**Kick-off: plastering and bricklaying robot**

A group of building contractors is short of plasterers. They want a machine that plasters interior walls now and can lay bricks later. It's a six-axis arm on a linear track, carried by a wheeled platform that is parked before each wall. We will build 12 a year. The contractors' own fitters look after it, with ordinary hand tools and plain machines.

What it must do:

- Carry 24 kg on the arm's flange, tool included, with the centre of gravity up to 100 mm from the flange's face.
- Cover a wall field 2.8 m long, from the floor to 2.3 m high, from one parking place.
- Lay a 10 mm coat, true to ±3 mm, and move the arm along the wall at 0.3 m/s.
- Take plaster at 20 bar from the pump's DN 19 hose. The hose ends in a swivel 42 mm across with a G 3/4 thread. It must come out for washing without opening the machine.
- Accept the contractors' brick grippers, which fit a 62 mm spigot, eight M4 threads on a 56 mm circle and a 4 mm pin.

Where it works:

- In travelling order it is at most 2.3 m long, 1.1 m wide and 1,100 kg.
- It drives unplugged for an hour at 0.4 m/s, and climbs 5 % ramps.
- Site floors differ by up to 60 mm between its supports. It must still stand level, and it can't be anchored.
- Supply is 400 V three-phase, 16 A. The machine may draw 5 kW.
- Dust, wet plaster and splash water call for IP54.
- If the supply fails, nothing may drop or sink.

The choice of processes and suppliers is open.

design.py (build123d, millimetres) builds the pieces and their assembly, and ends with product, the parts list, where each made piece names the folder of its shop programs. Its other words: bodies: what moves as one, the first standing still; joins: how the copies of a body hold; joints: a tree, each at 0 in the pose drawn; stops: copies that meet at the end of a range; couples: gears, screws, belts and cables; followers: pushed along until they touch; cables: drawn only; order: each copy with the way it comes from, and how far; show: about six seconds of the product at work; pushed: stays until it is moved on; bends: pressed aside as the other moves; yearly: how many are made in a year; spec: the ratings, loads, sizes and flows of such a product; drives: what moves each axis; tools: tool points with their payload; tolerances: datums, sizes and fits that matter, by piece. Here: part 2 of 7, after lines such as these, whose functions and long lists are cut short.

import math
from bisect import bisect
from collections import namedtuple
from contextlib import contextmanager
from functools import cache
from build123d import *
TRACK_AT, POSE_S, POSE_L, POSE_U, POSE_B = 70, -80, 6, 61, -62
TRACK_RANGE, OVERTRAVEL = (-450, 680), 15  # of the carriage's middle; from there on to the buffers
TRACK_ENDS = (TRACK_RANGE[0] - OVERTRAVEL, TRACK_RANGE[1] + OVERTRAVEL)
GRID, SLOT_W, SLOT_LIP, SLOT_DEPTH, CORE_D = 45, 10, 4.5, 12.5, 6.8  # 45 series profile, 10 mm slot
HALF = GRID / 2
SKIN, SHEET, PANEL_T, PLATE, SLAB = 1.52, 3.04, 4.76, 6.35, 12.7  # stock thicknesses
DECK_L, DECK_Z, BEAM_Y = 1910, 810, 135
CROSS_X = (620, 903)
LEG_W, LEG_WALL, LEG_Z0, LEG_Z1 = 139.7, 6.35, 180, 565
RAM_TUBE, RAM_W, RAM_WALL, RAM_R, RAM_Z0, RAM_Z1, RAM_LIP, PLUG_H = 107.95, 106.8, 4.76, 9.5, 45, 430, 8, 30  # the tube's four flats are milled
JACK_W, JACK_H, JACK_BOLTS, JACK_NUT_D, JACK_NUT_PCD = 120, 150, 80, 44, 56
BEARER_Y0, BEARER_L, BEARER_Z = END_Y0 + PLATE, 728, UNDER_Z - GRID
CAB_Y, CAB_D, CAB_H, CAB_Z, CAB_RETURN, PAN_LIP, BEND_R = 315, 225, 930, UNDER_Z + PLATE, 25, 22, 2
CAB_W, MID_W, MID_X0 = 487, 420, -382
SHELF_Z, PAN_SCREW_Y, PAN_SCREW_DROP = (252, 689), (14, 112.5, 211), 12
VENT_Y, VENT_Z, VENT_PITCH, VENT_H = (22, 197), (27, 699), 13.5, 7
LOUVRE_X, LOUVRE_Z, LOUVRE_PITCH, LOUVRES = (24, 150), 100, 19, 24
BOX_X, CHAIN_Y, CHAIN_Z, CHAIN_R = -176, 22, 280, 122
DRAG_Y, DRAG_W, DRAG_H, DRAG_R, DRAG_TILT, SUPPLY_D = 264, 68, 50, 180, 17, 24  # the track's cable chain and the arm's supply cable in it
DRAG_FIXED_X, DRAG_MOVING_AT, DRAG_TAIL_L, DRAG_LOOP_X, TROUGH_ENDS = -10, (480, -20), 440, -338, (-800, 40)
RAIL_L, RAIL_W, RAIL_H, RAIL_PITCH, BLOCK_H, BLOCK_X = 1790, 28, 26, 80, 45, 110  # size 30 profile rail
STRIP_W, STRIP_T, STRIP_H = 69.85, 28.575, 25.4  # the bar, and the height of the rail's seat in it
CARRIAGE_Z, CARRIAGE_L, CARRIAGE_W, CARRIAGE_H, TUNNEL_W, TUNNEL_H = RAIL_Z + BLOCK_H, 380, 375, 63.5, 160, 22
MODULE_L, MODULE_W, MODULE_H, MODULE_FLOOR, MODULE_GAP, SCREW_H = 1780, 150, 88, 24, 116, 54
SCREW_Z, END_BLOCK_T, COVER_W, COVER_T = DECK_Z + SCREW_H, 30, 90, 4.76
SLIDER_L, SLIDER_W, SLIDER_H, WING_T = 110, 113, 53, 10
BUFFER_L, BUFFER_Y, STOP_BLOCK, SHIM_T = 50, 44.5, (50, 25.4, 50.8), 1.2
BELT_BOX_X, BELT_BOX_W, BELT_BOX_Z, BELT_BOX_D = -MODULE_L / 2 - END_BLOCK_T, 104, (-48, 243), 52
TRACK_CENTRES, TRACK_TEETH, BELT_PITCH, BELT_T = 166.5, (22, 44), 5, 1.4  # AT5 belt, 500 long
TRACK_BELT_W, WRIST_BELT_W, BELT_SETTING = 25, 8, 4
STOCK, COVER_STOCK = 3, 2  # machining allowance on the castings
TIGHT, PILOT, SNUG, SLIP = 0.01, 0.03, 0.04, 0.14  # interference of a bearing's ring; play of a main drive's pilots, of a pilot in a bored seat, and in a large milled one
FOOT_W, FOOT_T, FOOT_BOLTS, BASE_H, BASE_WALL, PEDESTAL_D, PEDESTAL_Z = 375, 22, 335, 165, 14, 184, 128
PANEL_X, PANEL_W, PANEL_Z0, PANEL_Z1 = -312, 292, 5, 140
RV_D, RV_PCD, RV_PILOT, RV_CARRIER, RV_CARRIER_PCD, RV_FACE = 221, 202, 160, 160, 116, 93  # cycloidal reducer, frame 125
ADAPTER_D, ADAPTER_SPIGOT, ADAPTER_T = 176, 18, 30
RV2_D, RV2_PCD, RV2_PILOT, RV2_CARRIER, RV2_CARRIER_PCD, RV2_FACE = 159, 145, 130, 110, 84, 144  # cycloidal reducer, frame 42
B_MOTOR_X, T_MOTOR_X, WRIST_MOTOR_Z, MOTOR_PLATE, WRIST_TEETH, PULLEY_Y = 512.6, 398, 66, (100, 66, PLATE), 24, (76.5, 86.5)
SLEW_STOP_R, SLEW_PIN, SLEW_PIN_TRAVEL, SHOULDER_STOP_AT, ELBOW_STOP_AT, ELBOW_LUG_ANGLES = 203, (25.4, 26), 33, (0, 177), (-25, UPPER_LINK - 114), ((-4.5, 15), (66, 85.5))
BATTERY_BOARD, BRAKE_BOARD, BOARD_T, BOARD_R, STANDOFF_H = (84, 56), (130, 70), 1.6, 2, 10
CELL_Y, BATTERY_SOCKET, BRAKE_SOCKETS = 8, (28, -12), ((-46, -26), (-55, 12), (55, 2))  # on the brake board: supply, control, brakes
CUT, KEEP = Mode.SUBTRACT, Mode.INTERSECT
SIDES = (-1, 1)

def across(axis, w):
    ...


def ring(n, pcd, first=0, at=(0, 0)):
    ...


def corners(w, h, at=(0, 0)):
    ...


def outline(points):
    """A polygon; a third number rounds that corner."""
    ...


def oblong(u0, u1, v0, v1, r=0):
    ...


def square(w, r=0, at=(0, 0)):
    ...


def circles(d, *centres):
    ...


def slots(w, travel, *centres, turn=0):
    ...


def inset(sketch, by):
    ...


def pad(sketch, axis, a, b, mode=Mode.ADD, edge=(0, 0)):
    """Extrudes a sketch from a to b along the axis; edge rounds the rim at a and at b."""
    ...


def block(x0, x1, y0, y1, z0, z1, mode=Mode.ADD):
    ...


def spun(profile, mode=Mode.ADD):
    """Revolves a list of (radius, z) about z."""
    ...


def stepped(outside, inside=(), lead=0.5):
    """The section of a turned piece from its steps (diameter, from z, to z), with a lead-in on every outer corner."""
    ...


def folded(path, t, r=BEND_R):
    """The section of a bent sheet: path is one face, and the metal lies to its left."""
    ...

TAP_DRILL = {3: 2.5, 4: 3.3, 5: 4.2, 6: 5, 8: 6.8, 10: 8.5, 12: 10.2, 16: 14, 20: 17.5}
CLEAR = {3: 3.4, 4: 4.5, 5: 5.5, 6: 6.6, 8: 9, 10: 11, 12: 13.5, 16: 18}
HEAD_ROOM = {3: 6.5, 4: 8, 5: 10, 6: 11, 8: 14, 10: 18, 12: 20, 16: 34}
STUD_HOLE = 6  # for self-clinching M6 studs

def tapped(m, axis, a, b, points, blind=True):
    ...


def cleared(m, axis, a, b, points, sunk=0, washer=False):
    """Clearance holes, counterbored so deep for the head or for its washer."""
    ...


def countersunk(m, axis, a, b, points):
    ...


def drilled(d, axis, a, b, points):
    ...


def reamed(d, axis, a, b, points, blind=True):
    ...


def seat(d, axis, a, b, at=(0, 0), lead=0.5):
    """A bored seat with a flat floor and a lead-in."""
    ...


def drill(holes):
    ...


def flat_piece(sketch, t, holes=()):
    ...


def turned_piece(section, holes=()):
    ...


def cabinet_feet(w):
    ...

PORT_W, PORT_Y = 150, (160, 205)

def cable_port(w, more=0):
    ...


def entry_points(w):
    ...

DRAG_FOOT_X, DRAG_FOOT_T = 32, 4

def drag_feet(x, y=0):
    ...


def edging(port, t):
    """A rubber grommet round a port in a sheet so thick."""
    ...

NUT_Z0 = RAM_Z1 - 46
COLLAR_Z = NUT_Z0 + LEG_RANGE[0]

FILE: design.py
def make_jack_screw():  # Tr 30 x 6 with its gear wheel and stop collar
    return turned_piece(stepped([(40, COLLAR_Z - 10, COLLAR_Z), (30, COLLAR_Z, LEG_Z1 + 75.1), (90, LEG_Z1 + 75.1, LEG_Z1 + 124.9)], lead=0))


NUT_THREADS = tapped(6, "z", RAM_Z1, RAM_Z1 + 14, ring(4, JACK_NUT_PCD, 45), blind=False)


def make_jack_nut():
    return turned_piece(stepped([(JACK_NUT_D, NUT_Z0, RAM_Z1), (68, RAM_Z1, RAM_Z1 + 14)], [(30.2, NUT_Z0, RAM_Z1 + 14)], 0), NUT_THREADS)


# ================================================================ things under the deck
BOX_BOLTS = cleared(6, "z", 4, 0, [(s * 84, 0) for s in SIDES])


def make_junction_box():
    with BuildPart() as p:
        pad(oblong(-75, 75, -142, 18, 7), "z", 0, 60)
        pad(oblong(-73, 73, -140, 16, 6), "z", 60, 62)
        pad(oblong(-75, 75, -142, 18, 7), "z", 62, 78, edge=(0, 4))
        pad(oblong(-93, 93, -12, 12, 4), "z", 0, 4)
        pad(circles(24, (-90, 36), (-45, 36)), "x", 75, 95)
        drill(BOX_BOLTS)
    return p.part


# The pull-wire stop on the front deck beam: z = 0 is the beam's face, y points up, and the wire runs below the screws, a hand's thickness off the beam
WIRE_AT, ANCHOR_X = (-14, 35), 885
PULL_SWITCH_BOLTS, WIRE_ANCHOR_BOLTS = (cleared(6, "z", 4, 0, [(s * x, 0) for s in SIDES]) for x in (45, 17))


def make_pull_switch():
    with BuildPart() as p:
        pad(oblong(-55, 55, -12, 12, 4), "z", 0, 4)
        pad(oblong(-35, 35, -24, 12, 5), "z", 0, 50, edge=(0, 2))
        pad(circles(20, (0, -6)), "z", 48, 56)  # reset knob
        drill(PULL_SWITCH_BOLTS)
    return p.part


def make_wire_anchor():
    with BuildPart() as p:
        pad(oblong(-27, 27, -12, 12, 4), "z", 0, 4)
        pad(oblong(-8, 8, -22, 8, 3), "z", 0, 43)
        drill(WIRE_ANCHOR_BOLTS)
    return p.part


CHAIN_T, CHAIN_W, CHAIN_TOP = 32, (-14, 56), BEARER_Z - GRID
CHAIN_BOLTS = cleared(6, "z", CHAIN_TOP - 4, CHAIN_TOP, [(0, -CHAIN_R + CHAIN_T + 22), (0, CHAIN_R + 40)])


def make_hanging_chain():
    # The cable chain that hangs in a loop at the near end. Both its ends are fixed, and its links are one solid
    mid = CHAIN_R - CHAIN_T / 2
    pins = [(s * mid, z) for s in SIDES for z in range(CHAIN_Z + 42, int(CHAIN_TOP) - 18, 42)] + [p for p in ring(18, 2 * mid, 0, (0, CHAIN_Z)) if p[1] < CHAIN_Z + 1]
    with BuildSketch() as band:
        for r, mode in ((CHAIN_R - 2, Mode.ADD), (CHAIN_R - CHAIN_T + 2, CUT)):
            add(outline([(-r, CHAIN_TOP), (-r, CHAIN_Z - r, r - 0.5), (r, CHAIN_Z - r, r - 0.5), (r, CHAIN_TOP)]), mode=mode)
        add(circles(CHAIN_T + 1, *pins))
    with BuildPart() as p:
        for x in (CHAIN_W[0], CHAIN_W[1] - 7):
            pad(band.sketch, "x", x, x + 7)
        for by in (-12, 12):
            bars = [(u + by * (u if v > CHAIN_Z else u) / mid, v + by * min(v - CHAIN_Z, 0) / mid) for u, v in pins]
            pad(circles(6, *bars), "x", CHAIN_W[0] + 3, CHAIN_W[1] - 3)
        for u0, u1 in ((-CHAIN_R + 2, -CHAIN_R + CHAIN_T + 34), (CHAIN_R - CHAIN_T + 2, CHAIN_R + 52)):
            block(CHAIN_W[0], CHAIN_W[1], u0, u1, CHAIN_TOP - 4, CHAIN_TOP)
        drill(CHAIN_BOLTS)
    return p.part


# ================================================================ cabinets (origin at the front left foot)
SHEET_CLEAR, SHEET_PILOT = 4.7, 3.2  # for 4.2 tapping screws
Unit = namedtuple("Unit", "x0 x1 z0 z1 depth screws")
UNITS = {  # what the cabinets hold, screwed to their front walls
    "Arm controller": Unit(26, 250, 710, 885, 150, ((36, 868), (223, 868))),
    "Arm amplifier": Unit(26, 330, 420, 640, 150, ((36, 594), (296, 594))),
    "Converter": Unit(26, 400, 275, 385, 150, ((36, 320), (372, 320))),
    "Contactor unit": Unit(95, 400, 30, 170, 120, ((110, 46), (385, 46))),
    "Axis amplifier": Unit(26, 394, 680, 885, 150, ((36, 862), (384, 862))),
    "PLC": Unit(26, 394, 500, 620, 100, ((36, 590), (384, 590))),
    "Power supply": Unit(100, 324, 300, 425, 125, ((115, 320), (309, 320))),
    "Wheel controller": Unit(200, 455, 700, 885, 90, ((215, 862), (432, 862))),
    "Battery contactors": Unit(200, 440, 480, 620, 120, ((215, 600), (425, 600))),
    "Charger": Unit(200, 440, 270, 420, 130, ((215, 400), (425, 400))),
    "DC converter": Unit(200, 440, 60, 190, 100, ((215, 170), (425, 170))),
}
NEAR_UNITS, MID_UNITS = ("Arm controller", "Arm amplifier", "Converter", "Contactor unit"), ("Axis amplifier", "PLC", "Power supply")
FAR_UNITS = ("Wheel controller", "Battery contactors", "Charger", "DC converter")
BRAKE_BOARD_AT, BACKUP_BOARD_AT = (MID_W / 2, 190), (MID_W / 2, 90)
FAN_Z, PAN_Y = (122, 794), (4, CAB_D - 4)
FAN_SCREW_Y = (PAN_SCREW_Y[0], PAN_SCREW_Y[2])
SWITCH_AT, PANEL_SOCKETS = (150, 110), ((80, 60), (80, 110), (80, 160))  # y and z on the wall toward -x; the sockets are for pendant, scanners and plaster pump
DEVICE_HOLE = 22.5  # 22 mm panel devices, IEC 60947-5-1
WALL_DEVICES = {"Near": (("Main switch", "Switch handle", SWITCH_AT),), "Middle": (),
                "Far": (("Battery isolator", "Switch handle", SWITCH_AT), ("Stop contacts", "Stop button", (80, 780)))}
DUCT_Y, STUD_Z, DOOR_STUD_X, ROOF_GLAND_X = 186, 200, 80, (250, 285)
BAR_Y, BAR_Z, BAR_W, BAR_TERMINALS = (104, 208), 45, 12, range(120, 193, 9)  # each cabinet's earth bar, on its wall toward -x
BAR_POINTS = [(BAR_Y[0] + 6, BAR_Z), (BAR_Y[1] - 6, BAR_Z)]
BAR_SCREWS, BAR_THREADS = cleared(4, "x", 0, SKIN, BAR_POINTS), tapped(4, "x", SKIN, SKIN + BAR_W, BAR_POINTS, blind=False)
LOUVRE_H = (LOUVRES - 1) * LOUVRE_PITCH + VENT_H
FILTER_AT, FILTER_SIZE = (sum(LOUVRE_X) / 2, LOUVRE_Z + LOUVRE_H / 2), (LOUVRE_X[1] - LOUVRE_X[0] + 32, LOUVRE_H + 32)
FILTER_POINTS = [(s * (FILTER_SIZE[0] / 2 - 7), t * (FILTER_SIZE[1] / 2 - 7)) for s in SIDES for t in (-1, 0, 1)]


def pan_levels(shelves):
    return [PAN_SCREW_DROP, *[z - PAN_SCREW_DROP for z in shelves], CAB_H - PAN_SCREW_DROP]


def pan_screws(w, shelves, side):
    ys = PAN_SCREW_Y if shelves and side > 0 else FAN_SCREW_Y
    return drilled(SHEET_CLEAR, "x", w * (side > 0), w * (side > 0) - side * SKIN, [(y, z) for y in ys for z in pan_levels(shelves)])


def unit_screws(name):
    return cleared(4, "y", 0, SKIN, UNITS[name].screws)


def board_holes(size, at=(0, 0)):
    return corners(size[0] - 9, size[1] - 9, at)


def device_holes(name, more=()):
    return drilled(DEVICE_HOLE, "x", 0, SKIN, [at for _, _, at in WALL_DEVICES[name]] + list(more))


def shell_path(w):
    return [(CAB_RETURN, CAB_D), (0, CAB_D), (0, 0), (w, 0), (w, CAB_D), (w - CAB_RETURN, CAB_D)]


FAN_SCREWS = cleared(5, "x", CAB_W, CAB_W - SKIN, [(y, z) for z in FAN_Z for y in FAN_SCREW_Y])


def cabinet_shell(w, units, shelves=(), vents=False, louvres=False, more=()):
    with BuildPart() as p:
        pad(folded(shell_path(w), SKIN), "z", 0, CAB_H)
        for z in [z0 + k * VENT_PITCH for z0 in VENT_Z for k in range(5)] * vents:  # plain slots, with no hoods
            pad(oblong(*VENT_Y, z, z + VENT_H, 2), "x", w - 5, w, CUT)
        for z in [LOUVRE_Z + k * LOUVRE_PITCH for k in range(LOUVRES)] * louvres:
            pad(oblong(*LOUVRE_X, z, z + VENT_H, 2), "y", 0, 5, CUT)
        drill([h for s in SIDES for h in pan_screws(w, shelves, s)] + [h for n in units for h in unit_screws(n)] + drilled(STUD_HOLE, "x", 0, SKIN, [(DUCT_Y, STUD_Z)]) + BAR_SCREWS + list(more))
    return p.part


def make_near_cabinet():
    return cabinet_shell(CAB_W, NEAR_UNITS, SHELF_Z, vents=True, more=FAN_SCREWS + device_holes("Near", PANEL_SOCKETS))


def make_middle_cabinet():
    return cabinet_shell(MID_W, MID_UNITS, more=drilled(4.2, "y", 0, SKIN, board_holes(BRAKE_BOARD, BRAKE_BOARD_AT) + board_holes(BATTERY_BOARD, BACKUP_BOARD_AT)))


def make_far_cabinet():
    return cabinet_shell(CAB_W, FAR_UNITS, louvres=True, more=device_holes("Far") + drilled(4.2, "y", 0, SKIN, [(FILTER_AT[0] + u, FILTER_AT[1] + v) for u, v in FILTER_POINTS]))


def pan_path(w):
    return [(SKIN, PAN_LIP), (SKIN, 0), (w - SKIN, 0), (w - SKIN, PAN_LIP)]


def pan_feet(w):
    return cleared(6, "z", SKIN, 0, cabinet_feet(w))


SILL_PATH, SILL_X = [(PAN_Y[1] - 10, 0), (CAB_D, 0), (CAB_D, PAN_LIP)], CAB_RETURN + 0.5


def pan(w):
    """Floor, shelf or top of a cabinet. Its rear flange lies flush with the cabinet's returns, for the door's seal; the seams get sealant."""
    with BuildPart() as p:
        pad(folded(pan_path(w), SKIN), "y", *PAN_Y)
        pad(folded(SILL_PATH, SKIN), "x", SILL_X, w - SILL_X)
        pad(cable_port(w), "z", 0, SKIN, CUT)
        drill(pan_feet(w) + cleared(5, "z", SKIN, 0, entry_points(w)) + [h for x in (SKIN, w - 2 * SKIN) for h in drilled(SHEET_PILOT, "x", x, x + SKIN, [(y, PAN_SCREW_DROP) for y in PAN_SCREW_Y])])
    return p.part


def make_wide_pan():
    return pan(CAB_W)


def make_narrow_pan():
    return pan(MID_W)


def roof(w, holes=()):
    """Bonded on all round with sealant; it covers the walls' edges and overhangs the door."""
    return flat_piece(oblong(0, w, 0, CAB_D + 26, 2), SKIN, holes)


def make_near_roof():
    return roof(CAB_W, drilled(16.3, "z", 0, SKIN, [(x, DUCT_Y) for x in ROOF_GLAND_X]))


def make_middle_roof():
    return roof(MID_W)


def make_far_roof():
    return roof(CAB_W)


def make_port_grommet():  # lines the port of a shelf
    return edging(lambda more: cable_port(0, more), SKIN)


ENTRY_H = 12
ENTRY_BOLTS = cleared(5, "z", ENTRY_H, 0, entry_points(0))


def make_entry_frame():  # closes the port in a cabinet's floor; it is split, so that cables go in with their plugs on, but drawn as one
    with BuildPart() as p:
        pad(oblong(-PORT_W / 2 - 23, PORT_W / 2 + 23, PORT_Y[0] - 8, PORT_Y[1] + 8, 5), "z", 0, ENTRY_H)
        pad(cable_port(0), "z", 0, ENTRY_H, CUT)
        drill(ENTRY_BOLTS)
    return p.part


def entry_seal(x0, w):
    """The frame's rubber inserts, which seal and grip each cable that passes"""
    with BuildPart() as p:
        pad(cable_port(0), "z", 0, ENTRY_H)
        for x, y, d in sorted(floor_crossings):
            if x0 < x < x0 + w and y > CAB_Y:
                pad(circles(d, (x - x0 - w / 2, y - CAB_Y)), "z", 0, ENTRY_H, CUT)
    return p.part


def make_earth_bar():
    with BuildPart() as p:
        block(SKIN, SKIN + BAR_W, *BAR_Y, BAR_Z - 5, BAR_Z + 5)
        pad(circles(7, *[(SKIN + BAR_W / 2, y) for y in BAR_TERMINALS]), "z", BAR_Z + 5, BAR_Z + 9, edge=(0, 1))
        drill(BAR_THREADS)
    return p.part


def filter_outline():
    return oblong(-FILTER_SIZE[0] / 2, FILTER_SIZE[0] / 2, -FILTER_SIZE[1] / 2, FILTER_SIZE[1] / 2, 4)


def make_louvre_mat():  # hangs on the standoffs behind the far cabinet's slots, and is drawn squeezed
    return flat_piece(filter_outline(), STANDOFF_H - SKIN, drilled(4.2, "z", STANDOFF_H - SKIN, 0, FILTER_POINTS))


FILTER_SCREWS = cleared(3, "z", SKIN, 0, FILTER_POINTS)


def make_filter_frame():  # presses the mat to the wall all round
    third, half = (LOUVRE_H + 10) / 3, (LOUVRE_X[1] - LOUVRE_X[0]) / 2
    with BuildPart() as p:
        pad(filter_outline(), "z", 0, SKIN)
        for k in (-1, 0, 1):
            pad(oblong(-half, half, (k - 0.5) * third + 5, (k + 0.5) * third - 5, 5), "z", 0, SKIN, CUT)
        drill(FILTER_SCREWS)
    return p.part


def make_rating_plate():
    with BuildPart() as p:
        pad(oblong(64, 156, 847, 883, 3), "x", CAB_W, CAB_W + 0.5)
        pad(circles(5, (69, 878), (151, 878)), "x", CAB_W, CAB_W + 1.5)
    return p.part


# The doors hang on two hinges on their +x side, and a quarter-turn lock pulls each on to its seal. They lie in x and z, from y = 0 outward
DOOR_GAP, DOOR_Z, DOOR_LIP, SEAL_W, SEAL_T = 3.5, (4, CAB_H - 4), 18, 11, 5
HINGE_IN, HINGE_Y, HINGE_Z, KNUCKLE_D, KNUCKLE_H, HINGE_PIN_D = 4, 8, (140, 790), 12, 30, 6
DOOR_IN = HINGE_IN + KNUCKLE_D / 2 + 0.5
LOCK_AT, LOCK_L, CAM_L, CAM_T = (55, 385), 18, 42, 4
DOOR_STOPS = {"Middle": (MID_W / 2, 780), "Near": (120, 300)}
COOLER, RESISTOR = Unit(30, CAB_W - 30, 415, 905, 165, corners(380, 420, (CAB_W / 2, 660))), Unit(200, CAB_W - 42, 12, 405, 150, corners(200, 330, (330, 210)))


def door_path(w):
    return [(DOOR_IN, DOOR_LIP), (DOOR_IN, 0), (w - DOOR_IN, 0), (w - DOOR_IN, DOOR_LIP)]


def door(w, holes=()):
    with BuildPart() as p:
        pad(folded(door_path(w), SKIN), "z", *DOOR_Z)
        drill(drilled(DEVICE_HOLE, "y", SKIN, 0, [LOCK_AT]) + drilled(STUD_HOLE, "y", SKIN, 0, [(w - DOOR_STUD_X, STUD_Z)]) + list(holes))
    return p.part


def make_near_door():
    return door(CAB_W, cleared(6, "y", 0, SKIN, COOLER.screws + RESISTOR.screws) + drilled(110, "y", 0, SKIN, [(CAB_W / 2, 540), (CAB_W / 2, 800)]) + drilled(24, "y", 0, SKIN, [(330, 170)])
                + drilled(DEVICE_HOLE, "y", 0, SKIN, [DOOR_STOPS["Near"]]))


def make_middle_door():
    return door(MID_W, drilled(DEVICE_HOLE, "y", 0, SKIN, [DOOR_STOPS["Middle"]]))


def make_far_door():
    return door(CAB_W)


def door_seal(w):
    """A foam strip, stuck on round the door; it is drawn uncompressed."""
    rim = oblong(CAB_RETURN - SEAL_W, w - CAB_RETURN + SEAL_W, 8, CAB_H - 8, SEAL_W + 4)
    with BuildPart() as p:
        pad(rim, "y", -SEAL_T, 0)
        pad(inset(rim, SEAL_W), "y", -SEAL_T, 0, CUT)
    return p.part


def quarter_notch(lug):
    """Lets a lug so wide turn from +x to +y."""
    return oblong(-lug / 2, 20, -lug / 2, 20)


def make_frame_knuckle():
    with BuildPart() as p:
        pad(circles(KNUCKLE_D), "z", -KNUCKLE_H, 0)
        block(0.5 - KNUCKLE_D / 2, 0, -HINGE_Y - DOOR_GAP, 0, -KNUCKLE_H, 0)
        pad(quarter_notch(5), "z", -8, 0, CUT)
        pad(circles(HINGE_PIN_D - 0.04), "z", -KNUCKLE_H, 0, CUT)
    return p.part


def make_door_knuckle():  # its lug stops the door at a right angle
    with BuildPart() as p:
        pad(circles(KNUCKLE_D), "z", 0, KNUCKLE_H)
        block(HINGE_IN - DOOR_IN, 0, -4, 4, 0, KNUCKLE_H)
        block(-2.5, 2.5, HINGE_PIN_D / 2 + 0.1, KNUCKLE_D / 2 - 0.6, -7.5, 0)
        pad(circles(HINGE_PIN_D + 0.1), "z", 0, KNUCKLE_H, CUT)
    return p.part


def make_hinge_pin():
    return turned_piece(stepped([(HINGE_PIN_D, 2 - KNUCKLE_H, KNUCKLE_H + 0.3), (10, KNUCKLE_H + 0.3, KNUCKLE_H + 3)]))


def make_lock_housing():  # z = 0 is the door's inner face, and +z points into the cabinet
    with BuildPart() as p:
        spun(stepped([(28, -SKIN - 5, -SKIN), (22, -SKIN, LOCK_L)], [(16.2, -SKIN - 5, 2), (12.1, 2, LOCK_L)], 0))
        pad(quarter_notch(4), "z", LOCK_L - 3, LOCK_L, CUT)
    return p.part


LOCK_END = LOCK_L + CAM_T - 0.2
CAM_SCREW, LOCK_THREAD = cleared(6, "z", LOCK_L + CAM_T, LOCK_END, [(0, 0)]), tapped(6, "z", LOCK_END, LOCK_END - 12, [(0, 0)])


def make_lock_insert():  # with an 8 mm square for the key, and one for the cam
    with BuildPart() as p:
        spun(stepped([(16, -2, 1.9), (12, 1.9, LOCK_L + 0.1)], lead=0))
        pad(square(8), "z", -SKIN - 5, LOCK_END)
        drill(LOCK_THREAD)
    return p.part


def make_lock_cam():  # its nose is ramped at the tip and both sides, and runs up behind the cabinet's return
    nose, ramp_h, ramp_l = DOOR_GAP + SKIN, 3, 7
    with BuildPart() as p:
        pad(oblong(-9, CAM_L, -9, 9, 3), "z", LOCK_L + 0.1, LOCK_L + CAM_T)
        block(6.5, 10.5, -2, 2, LOCK_L - 2.5, LOCK_L + 0.1)
        pad(shank := oblong(CAM_L - 14, CAM_L, -9, 9, 3), "z", nose + ramp_h, LOCK_L + 1)
        loft([across("z", nose + ramp_h) * shank, across("z", nose) * oblong(CAM_L - 13, CAM_L - ramp_l, ramp_l - 9, 9 - ramp_l, 1)])
        pad(square(8.04), "z", LOCK_L, LOCK_L + CAM_T, CUT)
    return p.part


def unit_threads(u, m):
    return tapped(m, "y", SKIN, SKIN + 12, u.screws)


def unit(name):
    """A cased electrical unit with cooling ribs and a row of terminals."""
    u = UNITS[name]
    with BuildPart() as p:
        pad(oblong(u.x0, u.x1, u.z0, u.z1, 4), "y", SKIN, u.depth - 12)
        pad(oblong(u.x0 + 15, u.x1 - 15, u.z0 + 8, u.z0 + 34, 2), "y", u.depth - 12, u.depth)
        for x in range(int(u.x0) + 24, int(u.x1) - 20, 40):
            block(x, x + 14, u.depth - 16, u.depth, u.z0 + 48, u.z1 - 14, CUT)
        drill(unit_threads(u, 4))
    return p.part


def make_cooler():
    u = COOLER
    with BuildPart() as p:
        pad(oblong(u.x0, u.x1, u.z0, u.z1, 12), "y", SKIN, u.depth, edge=(0, 10))
        drill(unit_threads(u, 6))
    return p.part


def make_resistor_unit():
    u = RESISTOR
    with BuildPart() as p:
        pad(oblong(u.x0, u.x1, u.z0, u.z1, 4), "y", SKIN, u.depth)
        pad(oblong(30, u.depth - 6, u.z0 + 4, 290, 4), "x", u.x1, u.x1 + 16)
        pad(oblong(30, u.depth, u.z1 - 14, u.z1, 2), "x", u.x1, u.x1 + 20)
        drill(unit_threads(u, 6))
    return p.part


FAN_THREADS = tapped(5, "x", 0, -10, [(y, 0) for y in FAN_SCREW_Y])


FAN_VENT_Z, MAT_T = VENT_Z[0] - FAN_Z[0], 10
MAT_ROOM = oblong(VENT_Y[0] - 2, VENT_Y[1] + 2, FAN_VENT_Z - 2, 10)


def make_fan():  # cross-flow fan that covers a vent; all its air passes the mat, which slides in from above
    with BuildPart() as p:
        pad(oblong(6, CAB_D - 6, FAN_VENT_Z - 4, 10, 4), "x", -60, 0)
        pad(MAT_ROOM, "x", -MAT_T, 0, CUT)
        pad(oblong(*VENT_Y, FAN_VENT_Z, FAN_VENT_Z + 4 * VENT_PITCH + VENT_H, 3), "x", -57, 0, CUT)
        for z in (FAN_VENT_Z + 2 + k * VENT_PITCH for k in range(4)):  # guard
            pad(oblong(VENT_Y[0] + 4, VENT_Y[1] - 4, z, z + VENT_H, 2), "x", -60, -50, CUT)
        drill(FAN_THREADS)
    return p.part


def make_fan_mat():
    with BuildPart() as p:
        pad(MAT_ROOM, "x", -MAT_T, 0)
    return p.part


NECK_L, SWITCH_BODY, ISOLATOR_BODY, STOP_BODY, SOCKET_BODY = 11, (48, 48, 56), (60, 60, 60), (30, 40, 50), (26, 26, 25)


def device_body(w, h, depth):
    """What lies inside the cabinet of a 22 mm device; its threaded neck passes through the sheet."""
    with BuildPart() as p:
        pad(oblong(-w / 2, w / 2, -h / 2, h / 2, 3), "z", -depth, 0)
        pad(circles(22), "z", 0, NECK_L)
    return p.part


def device_head(head):
    return turned_piece([(0, NECK_L + 1), (11, NECK_L + 1), (11, SKIN), (15, SKIN), (15, 14), *head])


def thin_nut(d, flats, height):
    return flat_piece(outline(ring(6, flats / math.cos(math.pi / 6))), height, drilled(d, "z", height, 0, [(0, 0)]))


def make_stop_contacts():
    return device_body(*STOP_BODY)


def make_stop_button():
    return device_head([(20, 18), (20, 30, 6), (0, 32)])


def make_main_switch():
    return device_body(*SWITCH_BODY)


def make_battery_isolator():
    return device_body(*ISOLATOR_BODY)


def make_panel_socket():
    return device_body(*SOCKET_BODY)


def make_socket_cap():
    return device_head([(15, 20, 3), (0, 20)])


def make_switch_handle():
    return device_head([(30, 14), (30, 20), (12, 22), (10, 42, 3), (0, 42)])


def board(size, more=()):
    return flat_piece(oblong(-size[0] / 2, size[0] / 2, -size[1] / 2, size[1] / 2, BOARD_R), BOARD_T, drilled(3.2, "z", BOARD_T, 0, board_holes(size)) + list(more))


def make_brake_board():
    return board(BRAKE_BOARD)


def make_battery_board():
    return board(BATTERY_BOARD, drilled(2.64, "z", BOARD_T, 0, [(s * 23.24, CELL_Y - s * 6) for s in SIDES]))  # for the screws of the AA holder


# ================================================================ bought drive parts (a motor's flange is z = 0, its shaft points to +z)
Servo = namedtuple("Servo", "w body length pilot pcd m flange shaft out key")
SERVO_130, SERVO_130_SHORT = Servo(130, 182, 230, 110, 145, 8, 12, 24, 55, 8), Servo(130, 76, 110, 110, 145, 8, 12, 24, 55, 8)
SERVO_80, SERVO_60 = Servo(80, 150, 195, 70, 90, 6, 8, 19, 40, 6), Servo(60, 87, 110, 50, 70, 5, 6, 14, 28, 0)
SOCKET_H, KEY_OUT = 10, {5: 2, 6: 2.5, 8: 3}  # how far a DIN 6885 key stands out of its shaft


def servo_bolts(s):
    return cleared(s.m, "z", -s.flange, 0, ring(4, s.pcd, 45))


def rotor_steps(s, play):
    """Encoder disc, brake disc, magnet drum and shaft."""
    brake, drum = -s.body + 6, -0.68 * s.body
    return [(0.4 * s.w + play, -s.body - 14 - play, -s.body - 10 + play), (0.6 * s.shaft + play, -s.body - 10 + play, brake - play), (0.62 * s.w + play, brake - play, brake + 6 + play),
            (s.shaft + play, brake + 6 + play, drum - play), (0.5 * s.w + play, drum - play, -s.flange - 8 + play), (s.shaft + play, -s.flange - 8 + play, s.out)]


def socket_z(s):
    return -s.body - 2 * (s.w > 60)


def servo_case(s):
    with BuildSketch() as stator:
        add(circles(s.w - 1) if s.w > 100 else square(s.w, s.w / 12))
        add(circles(HEAD_ROOM[s.m] + s.w / 9, *ring(4, s.pcd + s.w / 12, 45)), mode=CUT)
    with BuildPart() as p:
        pad(square(s.w, s.w / 7 if s.w > 100 else 4), "z", -s.flange, 0)
        pad(circles(s.pilot - (PILOT if s.w > 100 else SNUG)), "z", 0, 5 if s.w > 100 else 3)
        pad(stator.sketch, "z", -s.body, -s.flange)
        for k in range(5 * (s.w > 100)):  # cooling ribs
            z = -0.7 * s.body + 7 * k
            spun(stepped([(s.w + 2, z, z + 3)], [(s.w - 8, z, z + 3)], 0), CUT)
        pad(circles(0.84 * s.w), "z", -s.body - 0.4 * (s.length - s.body), -s.body, edge=(3, 0))
        pad(outline(ring(8, 0.72 * s.w, 22.5)), "z", -s.length, -s.body, edge=(2, 0))
        if s.length > 200:  # terminal box of the encoder
            pad(oblong(-20, 20, 3 - s.length, 30 - s.length, 3), "x", -s.w / 2 + 4, -s.w / 4)
        if s.w > 60:  # keyed socket for power and encoder
            pad(circles(24, (0, socket_z(s))), "x", -s.w / 2 - SOCKET_H, -s.w / 2 + 12)
        else:
            pad(oblong(-9, 9, socket_z(s) - 7, socket_z(s) + 7, 2), "x", -s.w / 2 - 1, -s.w / 3)
        spun(stepped(rotor_steps(s, 0.2), lead=0), CUT)
        drill(servo_bolts(s))
    return p.part


def shaft_thread(s):
    return tapped(8, "z", s.out, s.out - 19, [(0, 0)]) if s.w > 100 else []


def servo_rotor(s):
    with BuildPart() as p:
        spun(stepped(rotor_steps(s, 0), lead=0))
        if s.key:  # DIN 6885 key
            pad(oblong(-s.key / 2, s.key / 2, 16, s.out - 3, s.key / 2 - 0.1), "x", s.shaft / 3, s.shaft / 2 + KEY_OUT[s.key])
        else:  # flat for the set screw
            block(s.shaft / 2 - 1, s.shaft, -s.shaft, s.shaft, 6, s.out, CUT)
        drill(shaft_thread(s))
    return p.part


def bearing_ring(bore, outside, width, outer):
    # One ring of a sealed, greased rolling bearing; balls or rollers and seals are left out
    split = bore + 0.36 * (outside - bore)
    return turned_piece(stepped([(outside if outer else split, 0, width)], [(split + 0.2 if outer else bore, 0, width)], 0.3))


def floating_ring(bore, outside, width, outer):
    split, play = bore + 0.36 * (outside - bore), 0.02 * outer
    with BuildPart() as p:
        add(bearing_ring(bore, outside, width, outer))
        spun(stepped([(split + 4 + 10 * play, width / 2 - 2 - play, width / 2 + 2 + play)], [(split - 1, width / 2 - 2 - play, width / 2 + 2 + play)], 0), CUT if outer else Mode.ADD)
    return p.part


def lip_seal(bore, outside, width):
    return turned_piece([(bore / 2, 0), (outside / 2, 0), (outside / 2, width), (outside / 2 - 1.5, width), (outside / 2 - 1.5, 2), (bore / 2 + 2, 2), (bore / 2 + 2, width - 2), (bore / 2, width - 2)])


def pulley_r(teeth):
    return teeth * BELT_PITCH / (2 * math.pi) - (0.61 if teeth in TRACK_TEETH else 0.42)  # AT5, T5


Pulley = namedtuple("Pulley", "teeth bore width key outer_flange")
TRACK_PULLEY_Z, TRACK_PULLEY_W, FLANGE_T = 15, TRACK_BELT_W + 4, 0.8
PULLEYS = {  # the two pulleys of a belt have their flanges on opposite sides
    "Track pulley": Pulley(TRACK_TEETH[0], SERVO_80.shaft, TRACK_PULLEY_W, SERVO_80.key, False), "Screw pulley": Pulley(TRACK_TEETH[1], 15, TRACK_PULLEY_W, 5, True),
    "Wrist pulley": Pulley(WRIST_TEETH, 10, PULLEY_Y[1] - PULLEY_Y[0], 0, False), "Motor pulley": Pulley(WRIST_TEETH, SERVO_60.shaft, PULLEY_Y[1] - PULLEY_Y[0], 0, True),
}


def pulley_seat(w):
    """Where the set screw bears: on the key, or on the shaft's flat."""
    return w.bore / 2 + (KEY_OUT[w.key] if w.key else -1)


def pulley_thread(w):
    return tapped(4, "x", pulley_r(w.teeth), pulley_seat(w), [(0, w.width / 2)], blind=False)


def pulley(name):
    w = PULLEYS[name]
    r, z = pulley_r(w.teeth), (w.width - FLANGE_T) * w.outer_flange
    with BuildPart() as p:
        pad(circles(2 * r), "z", 0, w.width)
        pad(circles(2.6, *ring(w.teeth, 2 * r, 180 / w.teeth)), "z", 0, w.width, CUT)  # teeth as round grooves
        pad(circles(2 * r + 5), "z", z, z + FLANGE_T)
        pad(circles(w.bore + 0.02), "z", 0, w.width, CUT)
        if w.key:
            block(0, pulley_seat(w) + 0.3, -w.key / 2 - 0.01, w.key / 2 + 0.01, 0, w.width, CUT)
        drill(pulley_thread(w))
    return p.part


def belt(teeth, centres, width):
    # Lies on a pulley at the origin and one on +x; its teeth are left out
    lean = math.asin((pulley_r(teeth[0]) - pulley_r(teeth[1])) / centres)
    with BuildPart() as p:
        for more, mode in ((BELT_T, Mode.ADD), (0.01, CUT)):
            a, b = (pulley_r(n) + more for n in teeth)
            on = lambda x, r, s: (x + r * math.sin(lean), s * r * math.cos(lean))
            with BuildSketch():
                with BuildLine():
                    ThreePointArc(on(0, a, 1), (-a, 0), on(0, a, -1))
                    Line(on(0, a, -1), on(centres, b, -1))
                    ThreePointArc(on(centres, b, -1), (centres + b, 0), on(centres, b, 1))
                    Line(on(centres, b, 1), on(0, a, 1))
                make_face()
            extrude(amount=width, mode=mode)
    return p.part


def key(w, h, length):
    return flat_piece(oblong(-length / 2, length / 2, -w / 2, w / 2, w / 2 - 0.01), h)


# ================================================================ track
RAIL_POINTS = [(RAIL_PITCH * k, 0) for k in range(-11, 12)]
RAIL_BOLTS = cleared(8, "z", RAIL_H, 0, RAIL_POINTS, 12)
STRIP_BOLTS = cleared(8, "z", STRIP_T, 0, [(s * x, t * HALF) for s in SIDES for t in SIDES for x in range(RAIL_PITCH // 2, RAIL_L // 2, 2 * RAIL_PITCH)], 13.5)
STRIP_HOLES = STRIP_BOLTS + tapped(8, "z", STRIP_H, 0, RAIL_POINTS, blind=False)
RAIL_SEAT = (oblong(-RAIL_L / 2 - 15, RAIL_L / 2 + 15, -RAIL_W / 2 - 1, RAIL_W / 2, 7), "z", STRIP_T, STRIP_H)


def make_rail_strip():
    # The rail lies against the shoulder of its milled seat. The strips are levelled on epoxy grout, and the rear one is set by running the carriage along
    with BuildPart() as p:
        block(-RAIL_L / 2, RAIL_L / 2, -STRIP_W / 2, STRIP_W / 2, 0, STRIP_T)
        pad(*RAIL_SEAT, CUT)
        drill(STRIP_HOLES)
    return p.part


def rail_section(play):
    half = [(RAIL_W / 2 + play, -play), (RAIL_W / 2 + play, 6), (9.5 + play, 10), (9.5 + play, 15 - play), (RAIL_W / 2 + play, 19 - play), (RAIL_W / 2 + play, 23 + play), (11 + play, RAIL_H + play)]
    return outline(half + [(-u, v) for u, v in half[::-1]])

def make_rail():
    with BuildPart() as p:
        pad(rail_section(0), "x", -RAIL_L / 2, RAIL_L / 2)
        drill(RAIL_BOLTS)
    return p.part


BLOCK_POINTS = corners(60, 40)
BLOCK_THREADS = tapped(8, "z", BLOCK_H, BLOCK_H - 12, BLOCK_POINTS)


def make_guide_block():
    with BuildPart() as p:
        pad(oblong(-30, 30, 7, BLOCK_H, 1.5), "x", -48, 48)
        pad(oblong(-28.5, 28.5, 7.5, BLOCK_H - 2, 3), "x", -62, 62)
        pad(rail_section(0.04), "x", -62, 62, CUT)
        drill(BLOCK_THREADS)
    return p.part


WING_Y = SLIDER_W / 2 - WING_T / 2
FOOT_PIN, FOOT_DOWELS = (12, 30), [(s * 130, 170) for s in SIDES]  # a round dowel places the arm's foot, and a diamond pin clocks it
CARRIAGE_BOLTS = cleared(8, "z", CARRIAGE_H, 0, [(x + u, y + v) for x, y in corners(2 * BLOCK_X, 2 * BEAM_Y) for u, v in BLOCK_POINTS], 12.5)
WING_POINTS = corners(84, 2 * WING_Y) + corners(28, 2 * WING_Y)
WING_BOLTS = cleared(5, "z", CARRIAGE_H, TUNNEL_H, WING_POINTS, 8.5)
TRIP_THREADS = tapped(6, "y", -CARRIAGE_W / 2, 14 - CARRIAGE_W / 2, [(-115, 34), (40, 34)])
DRAG_TAIL = Pos(DRAG_MOVING_AT[0], DRAG_Y, DRAG_MOVING_AT[1]) * Rot(0, DRAG_TILT, 0)  # the chain's moving end, from the carriage
CHAIN_ARM_Y, CHAIN_ARM_R = CARRIAGE_W / 2 - DRAG_Y, 4
CHAIN_ARM_BOLTS = cleared(6, "y", CHAIN_ARM_Y + SHEET, CHAIN_ARM_Y, [(-400, -50), (-330, -50)])
CHAIN_ARM_POINTS = [(at.X, at.Z) for at in ((DRAG_TAIL * Pos(h.at)).position for h in CHAIN_ARM_BOLTS)]
CARRIAGE_HOLES = (CARRIAGE_BOLTS + WING_BOLTS + tapped(16, "z", CARRIAGE_H, CARRIAGE_H - 34, corners(FOOT_BOLTS, FOOT_BOLTS)) + reamed(FOOT_PIN[0], "z", CARRIAGE_H, CARRIAGE_H - 16, [(-x, -y) for x, y in FOOT_DOWELS])
                  + TRIP_THREADS + tapped(6, "y", CARRIAGE_W / 2, CARRIAGE_W / 2 - 14, CHAIN_ARM_POINTS))


def make_carriage():
    with BuildPart() as p:
        pad(oblong(-CARRIAGE_L / 2, CARRIAGE_L / 2, -CARRIAGE_W / 2, CARRIAGE_W / 2), "z", 0, CARRIAGE_H)
        chamfer(p.edges().filter_by(Axis.Z), 12)
        block(-CARRIAGE_L, CARRIAGE_L, -TUNNEL_W / 2, TUNNEL_W / 2, 0, TUNNEL_H, CUT)
        drill(CARRIAGE_HOLES)
    return p.part


CHAIN_ARM_PATH = [(DRAG_W / 2 + 2, -DRAG_H / 2), (CHAIN_ARM_Y, -DRAG_H / 2), (CHAIN_ARM_Y, -70)]
CHAIN_ARM_X, CHAIN_ARM_FLANGE_END = (-DRAG_TAIL_L, DRAG_FOOT_X + 12), -80  # the flange stops short of the low end, which passes over the deck's corner bracket


def make_chain_arm():  # the moving end of the cable chain lies on it
    with BuildPart() as p:
        pad(folded(CHAIN_ARM_PATH, SHEET, CHAIN_ARM_R), "x", *CHAIN_ARM_X)
        block(CHAIN_ARM_FLANGE_END, CHAIN_ARM_X[1], CHAIN_ARM_Y, CHAIN_ARM_Y + SHEET + CHAIN_ARM_R, CHAIN_ARM_PATH[-1][1], 0, CUT)
        drill(CHAIN_ARM_BOLTS + cleared(6, "z", -DRAG_H / 2, -DRAG_H / 2 - SHEET, drag_feet(DRAG_FOOT_X)))
    return p.part


MODULE_PORTS = [(s * 66.5, z) for s in SIDES for z in (28, 79)]
MODULE_BOLTS = cleared(8, "z", MODULE_FLOOR, 0, corners(2 * (CROSS_X[0] + HALF), 80), 8.5)
STOP_PLACES = [(end + t * (SLIDER_L / 2 + BUFFER_L + STOP_BLOCK[0] / 2), s * BUFFER_Y, t) for s in SIDES for end, t in zip(TRACK_ENDS, SIDES)]
STOP_BLOCK_BOLTS = cleared(8, "z", STOP_BLOCK[2], 0, [(s * 14, 0) for s in SIDES], 14.3)
LIMIT_X, LIMIT_Z = [end + t * (BLOCK_X + 53) for end, t in zip(TRACK_RANGE, SIDES)], 28
LIMIT_SCREWS = cleared(4, "y", MODULE_W / 2 + 6, MODULE_W / 2, [(s * 15, LIMIT_Z) for s in SIDES])
# With the carriage parked as drawn, a grease gun reaches the slider's nipple between the two front guide blocks. Wash water leaves by the drains
NIPPLE_AT, NIPPLE_L, DRAIN_X = (7, 24), 7, (-800, -560, 0, 560, 800)
MODULE_WAYS = drilled(8, "y", -MODULE_W / 2, -MODULE_GAP / 2, [(TRACK_AT - NIPPLE_AT[1], SCREW_H + NIPPLE_AT[0])]) + drilled(12, "z", MODULE_FLOOR, 18, [(x, 0) for x in DRAIN_X])
MODULE_HOLES = (MODULE_BOLTS + MODULE_WAYS + tapped(8, "z", MODULE_FLOOR, MODULE_FLOOR - 16, [(x + h.at.X, y) for x, y, _ in STOP_PLACES for h in STOP_BLOCK_BOLTS])
                + tapped(4, "y", MODULE_W / 2, MODULE_W / 2 - 11.5, [(x + h.at.X, LIMIT_Z) for x in LIMIT_X for h in LIMIT_SCREWS])
                + [h for s in SIDES for h in tapped(6, "x", s * MODULE_L / 2, s * (MODULE_L / 2 - 18), MODULE_PORTS)])


def module_points():
    w, gap = MODULE_W / 2, MODULE_GAP / 2
    half = [(28, 18), (28, 0), (52, 0), (52, 18), (w, 18), (w, MODULE_H - 1.5), (w - 1.5, MODULE_H), (gap, MODULE_H), (gap, MODULE_FLOOR)]
    return half + [(-u, v) for u, v in half[::-1]], [[(s * (gap + 3), 37), (s * (w - 3), 37), (s * (w - 3), 70), (s * (gap + 3), 70)] for s in SIDES]


def make_module_body():
    rim, voids = module_points()
    with BuildPart() as p:
        pad(outline(rim), "x", -MODULE_L / 2, MODULE_L / 2)
        for void in voids:
            pad(outline(void), "x", -MODULE_L / 2, MODULE_L / 2, CUT)
        drill(MODULE_HOLES)
    return p.part


COVER_SCREWS = countersunk(4, "z", COVER_T, 0, corners(MODULE_L + 16, 68))


def make_module_cover():
    return flat_piece(oblong(-MODULE_L / 2 - 16, MODULE_L / 2 + 16, -COVER_W / 2, COVER_W / 2, 7), COVER_T, COVER_SCREWS)


BRUSH_T, BRUSH_BACK = 1.5, 8


def make_brush_strip():  # stuck under the cover's edge, it closes the slot; its bristles are drawn as a sheet, parted where the slider's wing stands
    with BuildPart() as p:
        block(1 - MODULE_L / 2, MODULE_L / 2 - 1, COVER_W / 2 - BRUSH_BACK, MODULE_GAP / 2 - 0.2, -BRUSH_T / 2, BRUSH_T / 2)
        block(TRACK_AT - SLIDER_L / 2 - 1, TRACK_AT + SLIDER_L / 2 + 1, SLIDER_W / 2 - WING_T - 0.5, MODULE_GAP, -BRUSH_T, BRUSH_T, CUT)
    return p.part


# an end block lies in x (across the track) and y (up from the screw); z = 0 is the end of the module
END_BLOCK_TOP = MODULE_H - SCREW_H
END_BLOCK_BOLTS = cleared(6, "z", END_BLOCK_T, 0, [(u, v - SCREW_H) for u, v in MODULE_PORTS], 6.5)
END_BLOCK_HOLES = END_BLOCK_BOLTS + tapped(4, "y", END_BLOCK_TOP - COVER_T, END_BLOCK_TOP - COVER_T - 10, [(s * 34, 8) for s in SIDES])
FIXED_BEARING, FLOATING_BEARING = (20, 47, 20.6), (20, 47, 14)  # 3204, 6204
BELT_PLATE_POINTS = corners(76, 36)
FACE_SCREWS = tapped(4, "z", END_BLOCK_T, END_BLOCK_T - 8, [(s * 34, END_BLOCK_TOP - 9) for s in SIDES])  # the two small screws in its end face
NEAR_BLOCK_HOLES = END_BLOCK_HOLES + FACE_SCREWS + seat(FLOATING_BEARING[1] + SNUG, "z", 0, 21) + seat(50, "z", END_BLOCK_T, END_BLOCK_T - 2, lead=0)
FAR_BLOCK_HOLES = END_BLOCK_HOLES + seat(FIXED_BEARING[1] - TIGHT, "z", END_BLOCK_T, END_BLOCK_T - FIXED_BEARING[2]) + seat(40, "z", END_BLOCK_T - FIXED_BEARING[2], 0, lead=0) + tapped(6, "z", END_BLOCK_T, END_BLOCK_T - 12, BELT_PLATE_POINTS)


COVER_RECESS = (oblong(-COVER_W / 2 - 0.5, COVER_W / 2 + 0.5, -10, 16.5, 7), "y", END_BLOCK_TOP, END_BLOCK_TOP - COVER_T)


def end_block(holes):
    with BuildPart() as p:
        pad(oblong(-MODULE_W / 2, MODULE_W / 2, -END_BLOCK_TOP - 2, END_BLOCK_TOP, 3), "z", 0, END_BLOCK_T)
        pad(*COVER_RECESS, CUT)
        drill(holes)
    return p.part


def make_near_block():
    return end_block(NEAR_BLOCK_HOLES)


def make_far_block():
    return end_block(FAR_BLOCK_HOLES)


BELT_PLATE_BOLTS = cleared(6, "z", SLAB, 0, BELT_PLATE_POINTS, 6.5)
BELT_COVER_POINTS = [(s * (BELT_BOX_W / 2 - 7), v) for s in SIDES for v in (BELT_BOX_Z[0] + 7, BELT_BOX_Z[1] - 7)]
BELT_PLATE_HOLES = BELT_PLATE_BOLTS + seat(38, "z", SLAB, 0) + tapped(4, "z", SLAB, 0, BELT_COVER_POINTS, blind=False)
TRACK_MOTOR_POINTS = ring(4, SERVO_80.pcd, 45, (0, TRACK_CENTRES))
BELT_COVER_BOLTS = cleared(4, "z", BELT_BOX_D, 0, BELT_COVER_POINTS, BELT_BOX_D - 40)


def belt_box_outline(by=0):
    return oblong(-BELT_BOX_W / 2 + by, BELT_BOX_W / 2 - by, BELT_BOX_Z[0] + by, BELT_BOX_Z[1] - by, 4)


def motor_slot(point):
    return slots(CLEAR[SERVO_80.m], BELT_SETTING, point, turn=90)


def make_belt_plate():  # the motor slides in its slots to tension the belt
    with BuildPart() as p:
        pad(belt_box_outline(), "z", 0, SLAB)
        for slot in (slots(SERVO_80.pilot + 0.6, BELT_SETTING, (0, TRACK_CENTRES), turn=90), *map(motor_slot, TRACK_MOTOR_POINTS)):
            pad(slot, "z", 0, SLAB, CUT)
        drill(BELT_PLATE_HOLES)
    return p.part


def make_belt_cover():
    with BuildPart() as p:
        pad(belt_box_outline(), "z", 0, BELT_BOX_D, edge=(0, 2))
        pad(belt_box_outline(3), "z", 0, BELT_BOX_D - 3, CUT)
        pad(circles(12, *BELT_COVER_POINTS), "z", 0, BELT_BOX_D - 2)
        drill(BELT_COVER_BOLTS)
    return p.part


# the ball screw and what rides on it lie along z, which points to the far end
BALL_NUT_D, BALL_NUT_POINTS = 40, corners(44, 25.5)
SCREW_SHOULDER, LOCK_Z = -BELT_BOX_X - FIXED_BEARING[2], -BELT_BOX_X
SCREW_KEY, SCREW_KEY_Z, SCREW_KEY_FLOOR = (5, 5, 16), LOCK_Z + TRACK_PULLEY_Z + TRACK_PULLEY_W / 2, 4.5


def make_ball_screw():  # 25 x 20
    near = -MODULE_L / 2 - 2
    with BuildPart() as p:
        spun(stepped([(20, near - 15, near), (25, near, SCREW_SHOULDER), (20, SCREW_SHOULDER, LOCK_Z + 13), (15, LOCK_Z + 13, LOCK_Z + TRACK_PULLEY_Z + TRACK_PULLEY_W)]))
        pad(slots(SCREW_KEY[0], SCREW_KEY[2] - SCREW_KEY[0], (0, SCREW_KEY_Z), turn=90), "y", SCREW_KEY_FLOOR, 10, CUT)
    return p.part


BALL_NUT_BOLTS = cleared(6, "z", SLIDER_L / 2 + 10, SLIDER_L / 2, BALL_NUT_POINTS)


def make_ball_nut():
    with BuildPart() as p:
        spun(stepped([(BALL_NUT_D, -5, SLIDER_L / 2), (62, SLIDER_L / 2, SLIDER_L / 2 + 10)], [(25.1, -5, SLIDER_L / 2 + 10)], 0))
        block(-40, 40, -24, 24, -10, SLIDER_L, KEEP)
        drill(BALL_NUT_BOLTS + drilled(4, "x", BALL_NUT_D / 2, 14, [NIPPLE_AT]))
    return p.part


WING_TOP = CARRIAGE_Z + TUNNEL_H - SHIM_T - SCREW_Z
NIPPLE_THREAD = tapped(6, "x", SLIDER_W / 2, SLIDER_W / 2 - NIPPLE_L - 1, [NIPPLE_AT], blind=False)
GREASE_WAY = NIPPLE_THREAD + drilled(TAP_DRILL[6], "x", SLIDER_W / 2, BALL_NUT_D / 2 - 3, [NIPPLE_AT])  # to the ball nut's grease hole
SLIDER_HOLES = (GREASE_WAY + seat(BALL_NUT_D + SNUG, "z", SLIDER_L / 2, -8) + seat(30, "z", -8, -SLIDER_L / 2, lead=0) + tapped(6, "z", SLIDER_L / 2, SLIDER_L / 2 - 13, BALL_NUT_POINTS)
                + tapped(5, "y", WING_TOP, WING_TOP - 14, [p[::-1] for p in WING_POINTS]))


def make_slider():
    with BuildPart() as p:
        block(-SLIDER_W / 2, SLIDER_W / 2, -SLIDER_H / 2, WING_TOP, -SLIDER_L / 2, SLIDER_L / 2)
        block(WING_T - SLIDER_W / 2, SLIDER_W / 2 - WING_T, SLIDER_H / 2, WING_TOP, -SLIDER_L / 2, SLIDER_L / 2, CUT)
        drill(SLIDER_HOLES)
    return p.part


def make_grease_nipple():
    return turned_piece([(0.8, -NIPPLE_L), (3, -NIPPLE_L), (3, 0), (2.2, 0), (0.8, -1.6)])


SHIM_HOLES = cleared(5, "z", SHIM_T, 0, [(x, 0) for x, y in WING_POINTS if y > 0])


def make_wing_shim():
    # Ground at assembly to the gap measured between slider and carriage. The wing screws are tightened last, with the carriage at the fixed bearing, so that the nut runs true
    return flat_piece(oblong(-SLIDER_L / 2, SLIDER_L / 2, -WING_T / 2, WING_T / 2, 1), SHIM_T, SHIM_HOLES)


def make_glide_pad():  # carries the module's cover where it sags
    with BuildPart() as p:
        pad(oblong(-30, 30, -50, 50, 4), "y", SLIDER_H / 2, SLIDER_H / 2 + 2.5, edge=(0, 2))
    return p.part


def make_lock_nut():  # M20 x 1
    with BuildPart() as p:
        spun(stepped([(28, 0, 2), (34, 2, 11)], [(20, 0, 11)], 0))
        pad(circles(4, *ring(4, 34)), "z", 2, 11, CUT)
    return p.part


def make_stop_block():
    length, width, height = STOP_BLOCK
    return flat_piece(oblong(-length / 2, length / 2, -width / 2, width / 2), height, STOP_BLOCK_BOLTS)


def make_buffer():  # each pair takes the 50 J of a runaway carriage in 25 mm
    with BuildPart() as p:
        pad(oblong(-12, 12, 0.5, STOP_BLOCK[2] - 0.5, 2), "x", -STOP_BLOCK[0] / 2 - BUFFER_L, -STOP_BLOCK[0] / 2)
    return p.part


def make_limit_switch():  # senses the flank of a guide block, 3 mm off
    with BuildPart() as p:
        pad(oblong(-20, 20, LIMIT_Z - 7, LIMIT_Z + 28, 3), "y", MODULE_W / 2, MODULE_W / 2 + 6)
        pad(oblong(-9, 9, LIMIT_Z + 5, LIMIT_Z + 28, 2), "y", MODULE_W / 2, BEAM_Y - 33)
        drill(LIMIT_SCREWS)
    return p.part


# ================================================================ reducers of axes 1 to 3 (z = 0 is the motor's flange)
# Every gear room of the arm is packed with grease, and its flanges and covers are closed with liquid sealant, which is not drawn
def case_ring(pcd, at=(0, 0)):
    return ring(16, pcd, 11.25, at)


RV_BOLTS = cleared(8, "z", 52, ADAPTER_T, case_ring(RV_PCD))
CARRIER_POINTS, CARRIER2_POINTS = ring(12, RV_CARRIER_PCD, 15), ring(8, RV2_CARRIER_PCD, 22.5)
RV_THREADS = tapped(12, "z", RV_FACE, RV_FACE - 25, CARRIER_POINTS)
RV2_BOLTS = cleared(6, "z", 123, 105, case_ring(RV2_PCD))
RV2_THREADS = tapped(10, "z", RV2_FACE, RV2_FACE - 18, CARRIER2_POINTS)
INPUT_END, INPUT2_END = 75, 130
CARRIER_PIN, CARRIER_PIN_AT, CARRIER2_PIN_AT = (8, 16), (RV_CARRIER_PCD / 2, 0), (RV2_CARRIER_PCD / 2, 0)  # its pilot centres each carrier, and a diamond pin clocks it


def carrier_pin_hole(axis, face, way, at):
    return reamed(CARRIER_PIN[0], axis, face, face + way * (CARRIER_PIN[1] / 2 + 0.5), [at])


def make_reducer_case():
    return turned_piece(stepped([(RV_PILOT - PILOT, 19, ADAPTER_T), (RV_D, ADAPTER_T, 52), (184, 52, 85)], [(136.2, 19, 40), (150.2, 40, 60), (136.2, 60, 85)], 0), RV_BOLTS)


def make_reducer_carrier():
    return turned_piece(stepped([(136, 18, 40.1), (150, 40.1, 59.9), (136, 59.9, 85.5), (RV_CARRIER - PILOT, 85.5, RV_FACE)], [(38.4, 18, 62.5), (24.4, 62.5, RV_FACE)], 0),
                        RV_THREADS + carrier_pin_hole("z", RV_FACE, -1, CARRIER_PIN_AT))


def make_small_reducer_case():
    return turned_piece(stepped([(RV2_PILOT - PILOT, 91, 105), (RV2_D, 105, 123), (128, 123, 134)], [(104.2, 91, 108), (116.2, 108, 120), (104.2, 120, 134)], 0), RV2_BOLTS)


def make_small_reducer_carrier():
    return turned_piece(stepped([(104, 93, 108.1), (116, 108.1, 119.9), (104, 119.9, 135), (RV2_CARRIER - PILOT, 135, RV2_FACE)], [(24.4, 93, RV2_FACE)], 0),
                        RV2_THREADS + carrier_pin_hole("z", RV2_FACE, -1, CARRIER2_PIN_AT))


def input_bolt(end):
    return cleared(8, "z", end, SERVO_130.out, [(0, 0)])


def input_gear(end):
    s = SERVO_130
    with BuildPart() as p:
        spun(stepped([(38, 7, 62), (24, 62, end)], [(s.shaft + 0.02, 7, s.out), (CLEAR[8], s.out, end)], 0))
        block(0, s.shaft / 2 + 3.3, -s.key / 2 - 0.01, s.key / 2 + 0.01, 7, s.out, CUT)
    return p.part


ADAPTER_SECTION = stepped([(ADAPTER_D - SNUG, 0, ADAPTER_SPIGOT), (RV_D, ADAPTER_SPIGOT, ADAPTER_T)], [(SERVO_130.pilot, 0, 6), (42, 6, 9), (52, 9, 16), (RV_PILOT, 16, ADAPTER_T)])
GREASE_POINTS = ring(2, 146)  # filler and vent, each closed by a screw
ADAPTER_PLUGS = tapped(8, "z", 0, 16, GREASE_POINTS, blind=False)
ADAPTER_HOLES = cleared(8, "z", ADAPTER_T, ADAPTER_SPIGOT, case_ring(RV_PCD)) + tapped(8, "z", 16, 0, ring(4, SERVO_130.pcd, 45) + GREASE_POINTS, blind=False)


def make_motor_adapter():
    return turned_piece(ADAPTER_SECTION, ADAPTER_HOLES)


# ================================================================ base (+x is ahead, the connector box behind)
PANEL_POINTS = [(y, z) for y in (-PANEL_W / 2 + 8, 0, PANEL_W / 2 - 8) for z in (PANEL_Z0 + 8, PANEL_Z1 - 8)]
FOOT_SCREWS = cleared(16, "z", FOOT_T, 0, corners(FOOT_BOLTS, FOOT_BOLTS), 1)
PEDESTAL_BOLTS = cleared(12, "z", PEDESTAL_Z - 28, PEDESTAL_Z, CARRIER_POINTS, 9)
STOP_HOUSING_TOP, SLEW_PAD_Z = 197, PANEL_Z1 + 14
DOG_LUG_R, CAST_GAP = 218, 6  # the turret's lug passes the housing with room for two raw cast faces
HOUSING_PLUG = tapped(6, "z", STOP_HOUSING_TOP, STOP_HOUSING_TOP - 10, [(-243, -80)], blind=False)
SLEW_SLOT = (slots(SLEW_PIN[0] + 0.4, 2 * SLEW_PIN_TRAVEL - 0.4, (-SLEW_STOP_R, 0), turn=90), "z", SLEW_PAD_Z, PANEL_Z1)
BASE_PIN = carrier_pin_hole("z", PEDESTAL_Z, -1, CARRIER_PIN_AT)
BASE_HOLES = (BASE_PIN + HOUSING_PLUG + FOOT_SCREWS + reamed(FOOT_PIN[0], "z", FOOT_T, 0, FOOT_DOWELS, blind=False) + PEDESTAL_BOLTS + seat(RV_CARRIER, "z", PEDESTAL_Z + 4, PEDESTAL_Z)
              + tapped(5, "x", PANEL_X, PANEL_X + 11, PANEL_POINTS))


def cast_base():
    with BuildPart() as p:
        pad(square(FOOT_W, 20), "z", -STOCK, FOOT_T)
        pad(circles(FOOT_W - 3), "z", FOOT_T, BASE_H, edge=(0, 3))
        pad(oblong(-PANEL_W / 2, PANEL_W / 2, PANEL_Z0, PANEL_Z1, 5), "x", PANEL_X, -100)
        pad(oblong(-262, -DOG_LUG_R - CAST_GAP, -100, 100, 6), "z", PANEL_Z1 - 5, STOP_HOUSING_TOP, edge=(0, 3))  # housing of the slew stop
        pad(oblong(-230, -165, -66, 66, 6), "z", PANEL_Z1 - 5, SLEW_PAD_Z)  # pad for its pin
        r = FOOT_W / 2 - BASE_WALL - 1.5
        spun([(PEDESTAL_D / 2, 20, 8), (r, 20, 8), (r, BASE_H + 1), (0, BASE_H + 1), (0, PEDESTAL_Z + 4), (PEDESTAL_D / 2, PEDESTAL_Z + 4)], CUT)  # the harness loops round the pedestal
        spun([(0, -STOCK), (PEDESTAL_D / 2 - 14, -STOCK), (PEDESTAL_D / 2 - 14, PEDESTAL_Z - 28, 8), (0, PEDESTAL_Z - 28)], CUT)
        pad(oblong(-PANEL_W / 2 + 16, PANEL_W / 2 - 16, PANEL_Z0 + 16, PANEL_Z1 - 16, 8), "x", PANEL_X, -108, CUT)
        pad(oblong(-PANEL_W / 2 + BASE_WALL, PANEL_W / 2 - BASE_WALL, PANEL_Z0 + BASE_WALL, PANEL_Z1 - BASE_WALL, 8), "x", PANEL_X + 20, -190, CUT, edge=(5, 5))
        pad(oblong(-253, -231, -90, 90, 6), "z", PANEL_Z1 - 20, 187, CUT, edge=(0, 5))
    return p.part


def make_base():
    with BuildPart() as p:
        add(cast_base())
        pad(square(2 * FOOT_W), "z", -STOCK, 0, CUT)
        pad(*SLEW_SLOT, CUT)
        drill(BASE_HOLES)
    return p.part


STOP_PIN_SECTION = stepped([(SLEW_PIN[0], 0, SLEW_PIN[1])])


def make_stop_pin():  # the turret's dog pushes it to the end of its slot, 3 degrees beyond half a turn either way
    return turned_piece(STOP_PIN_SECTION)


# the panel lies in x (along the track's width) and y (up); +z is outside
POWER_AT, AIR_AT, USER_AT, BATTERY_AT = (-85, 5), (-18, 34), (104, 30), (48, -18)
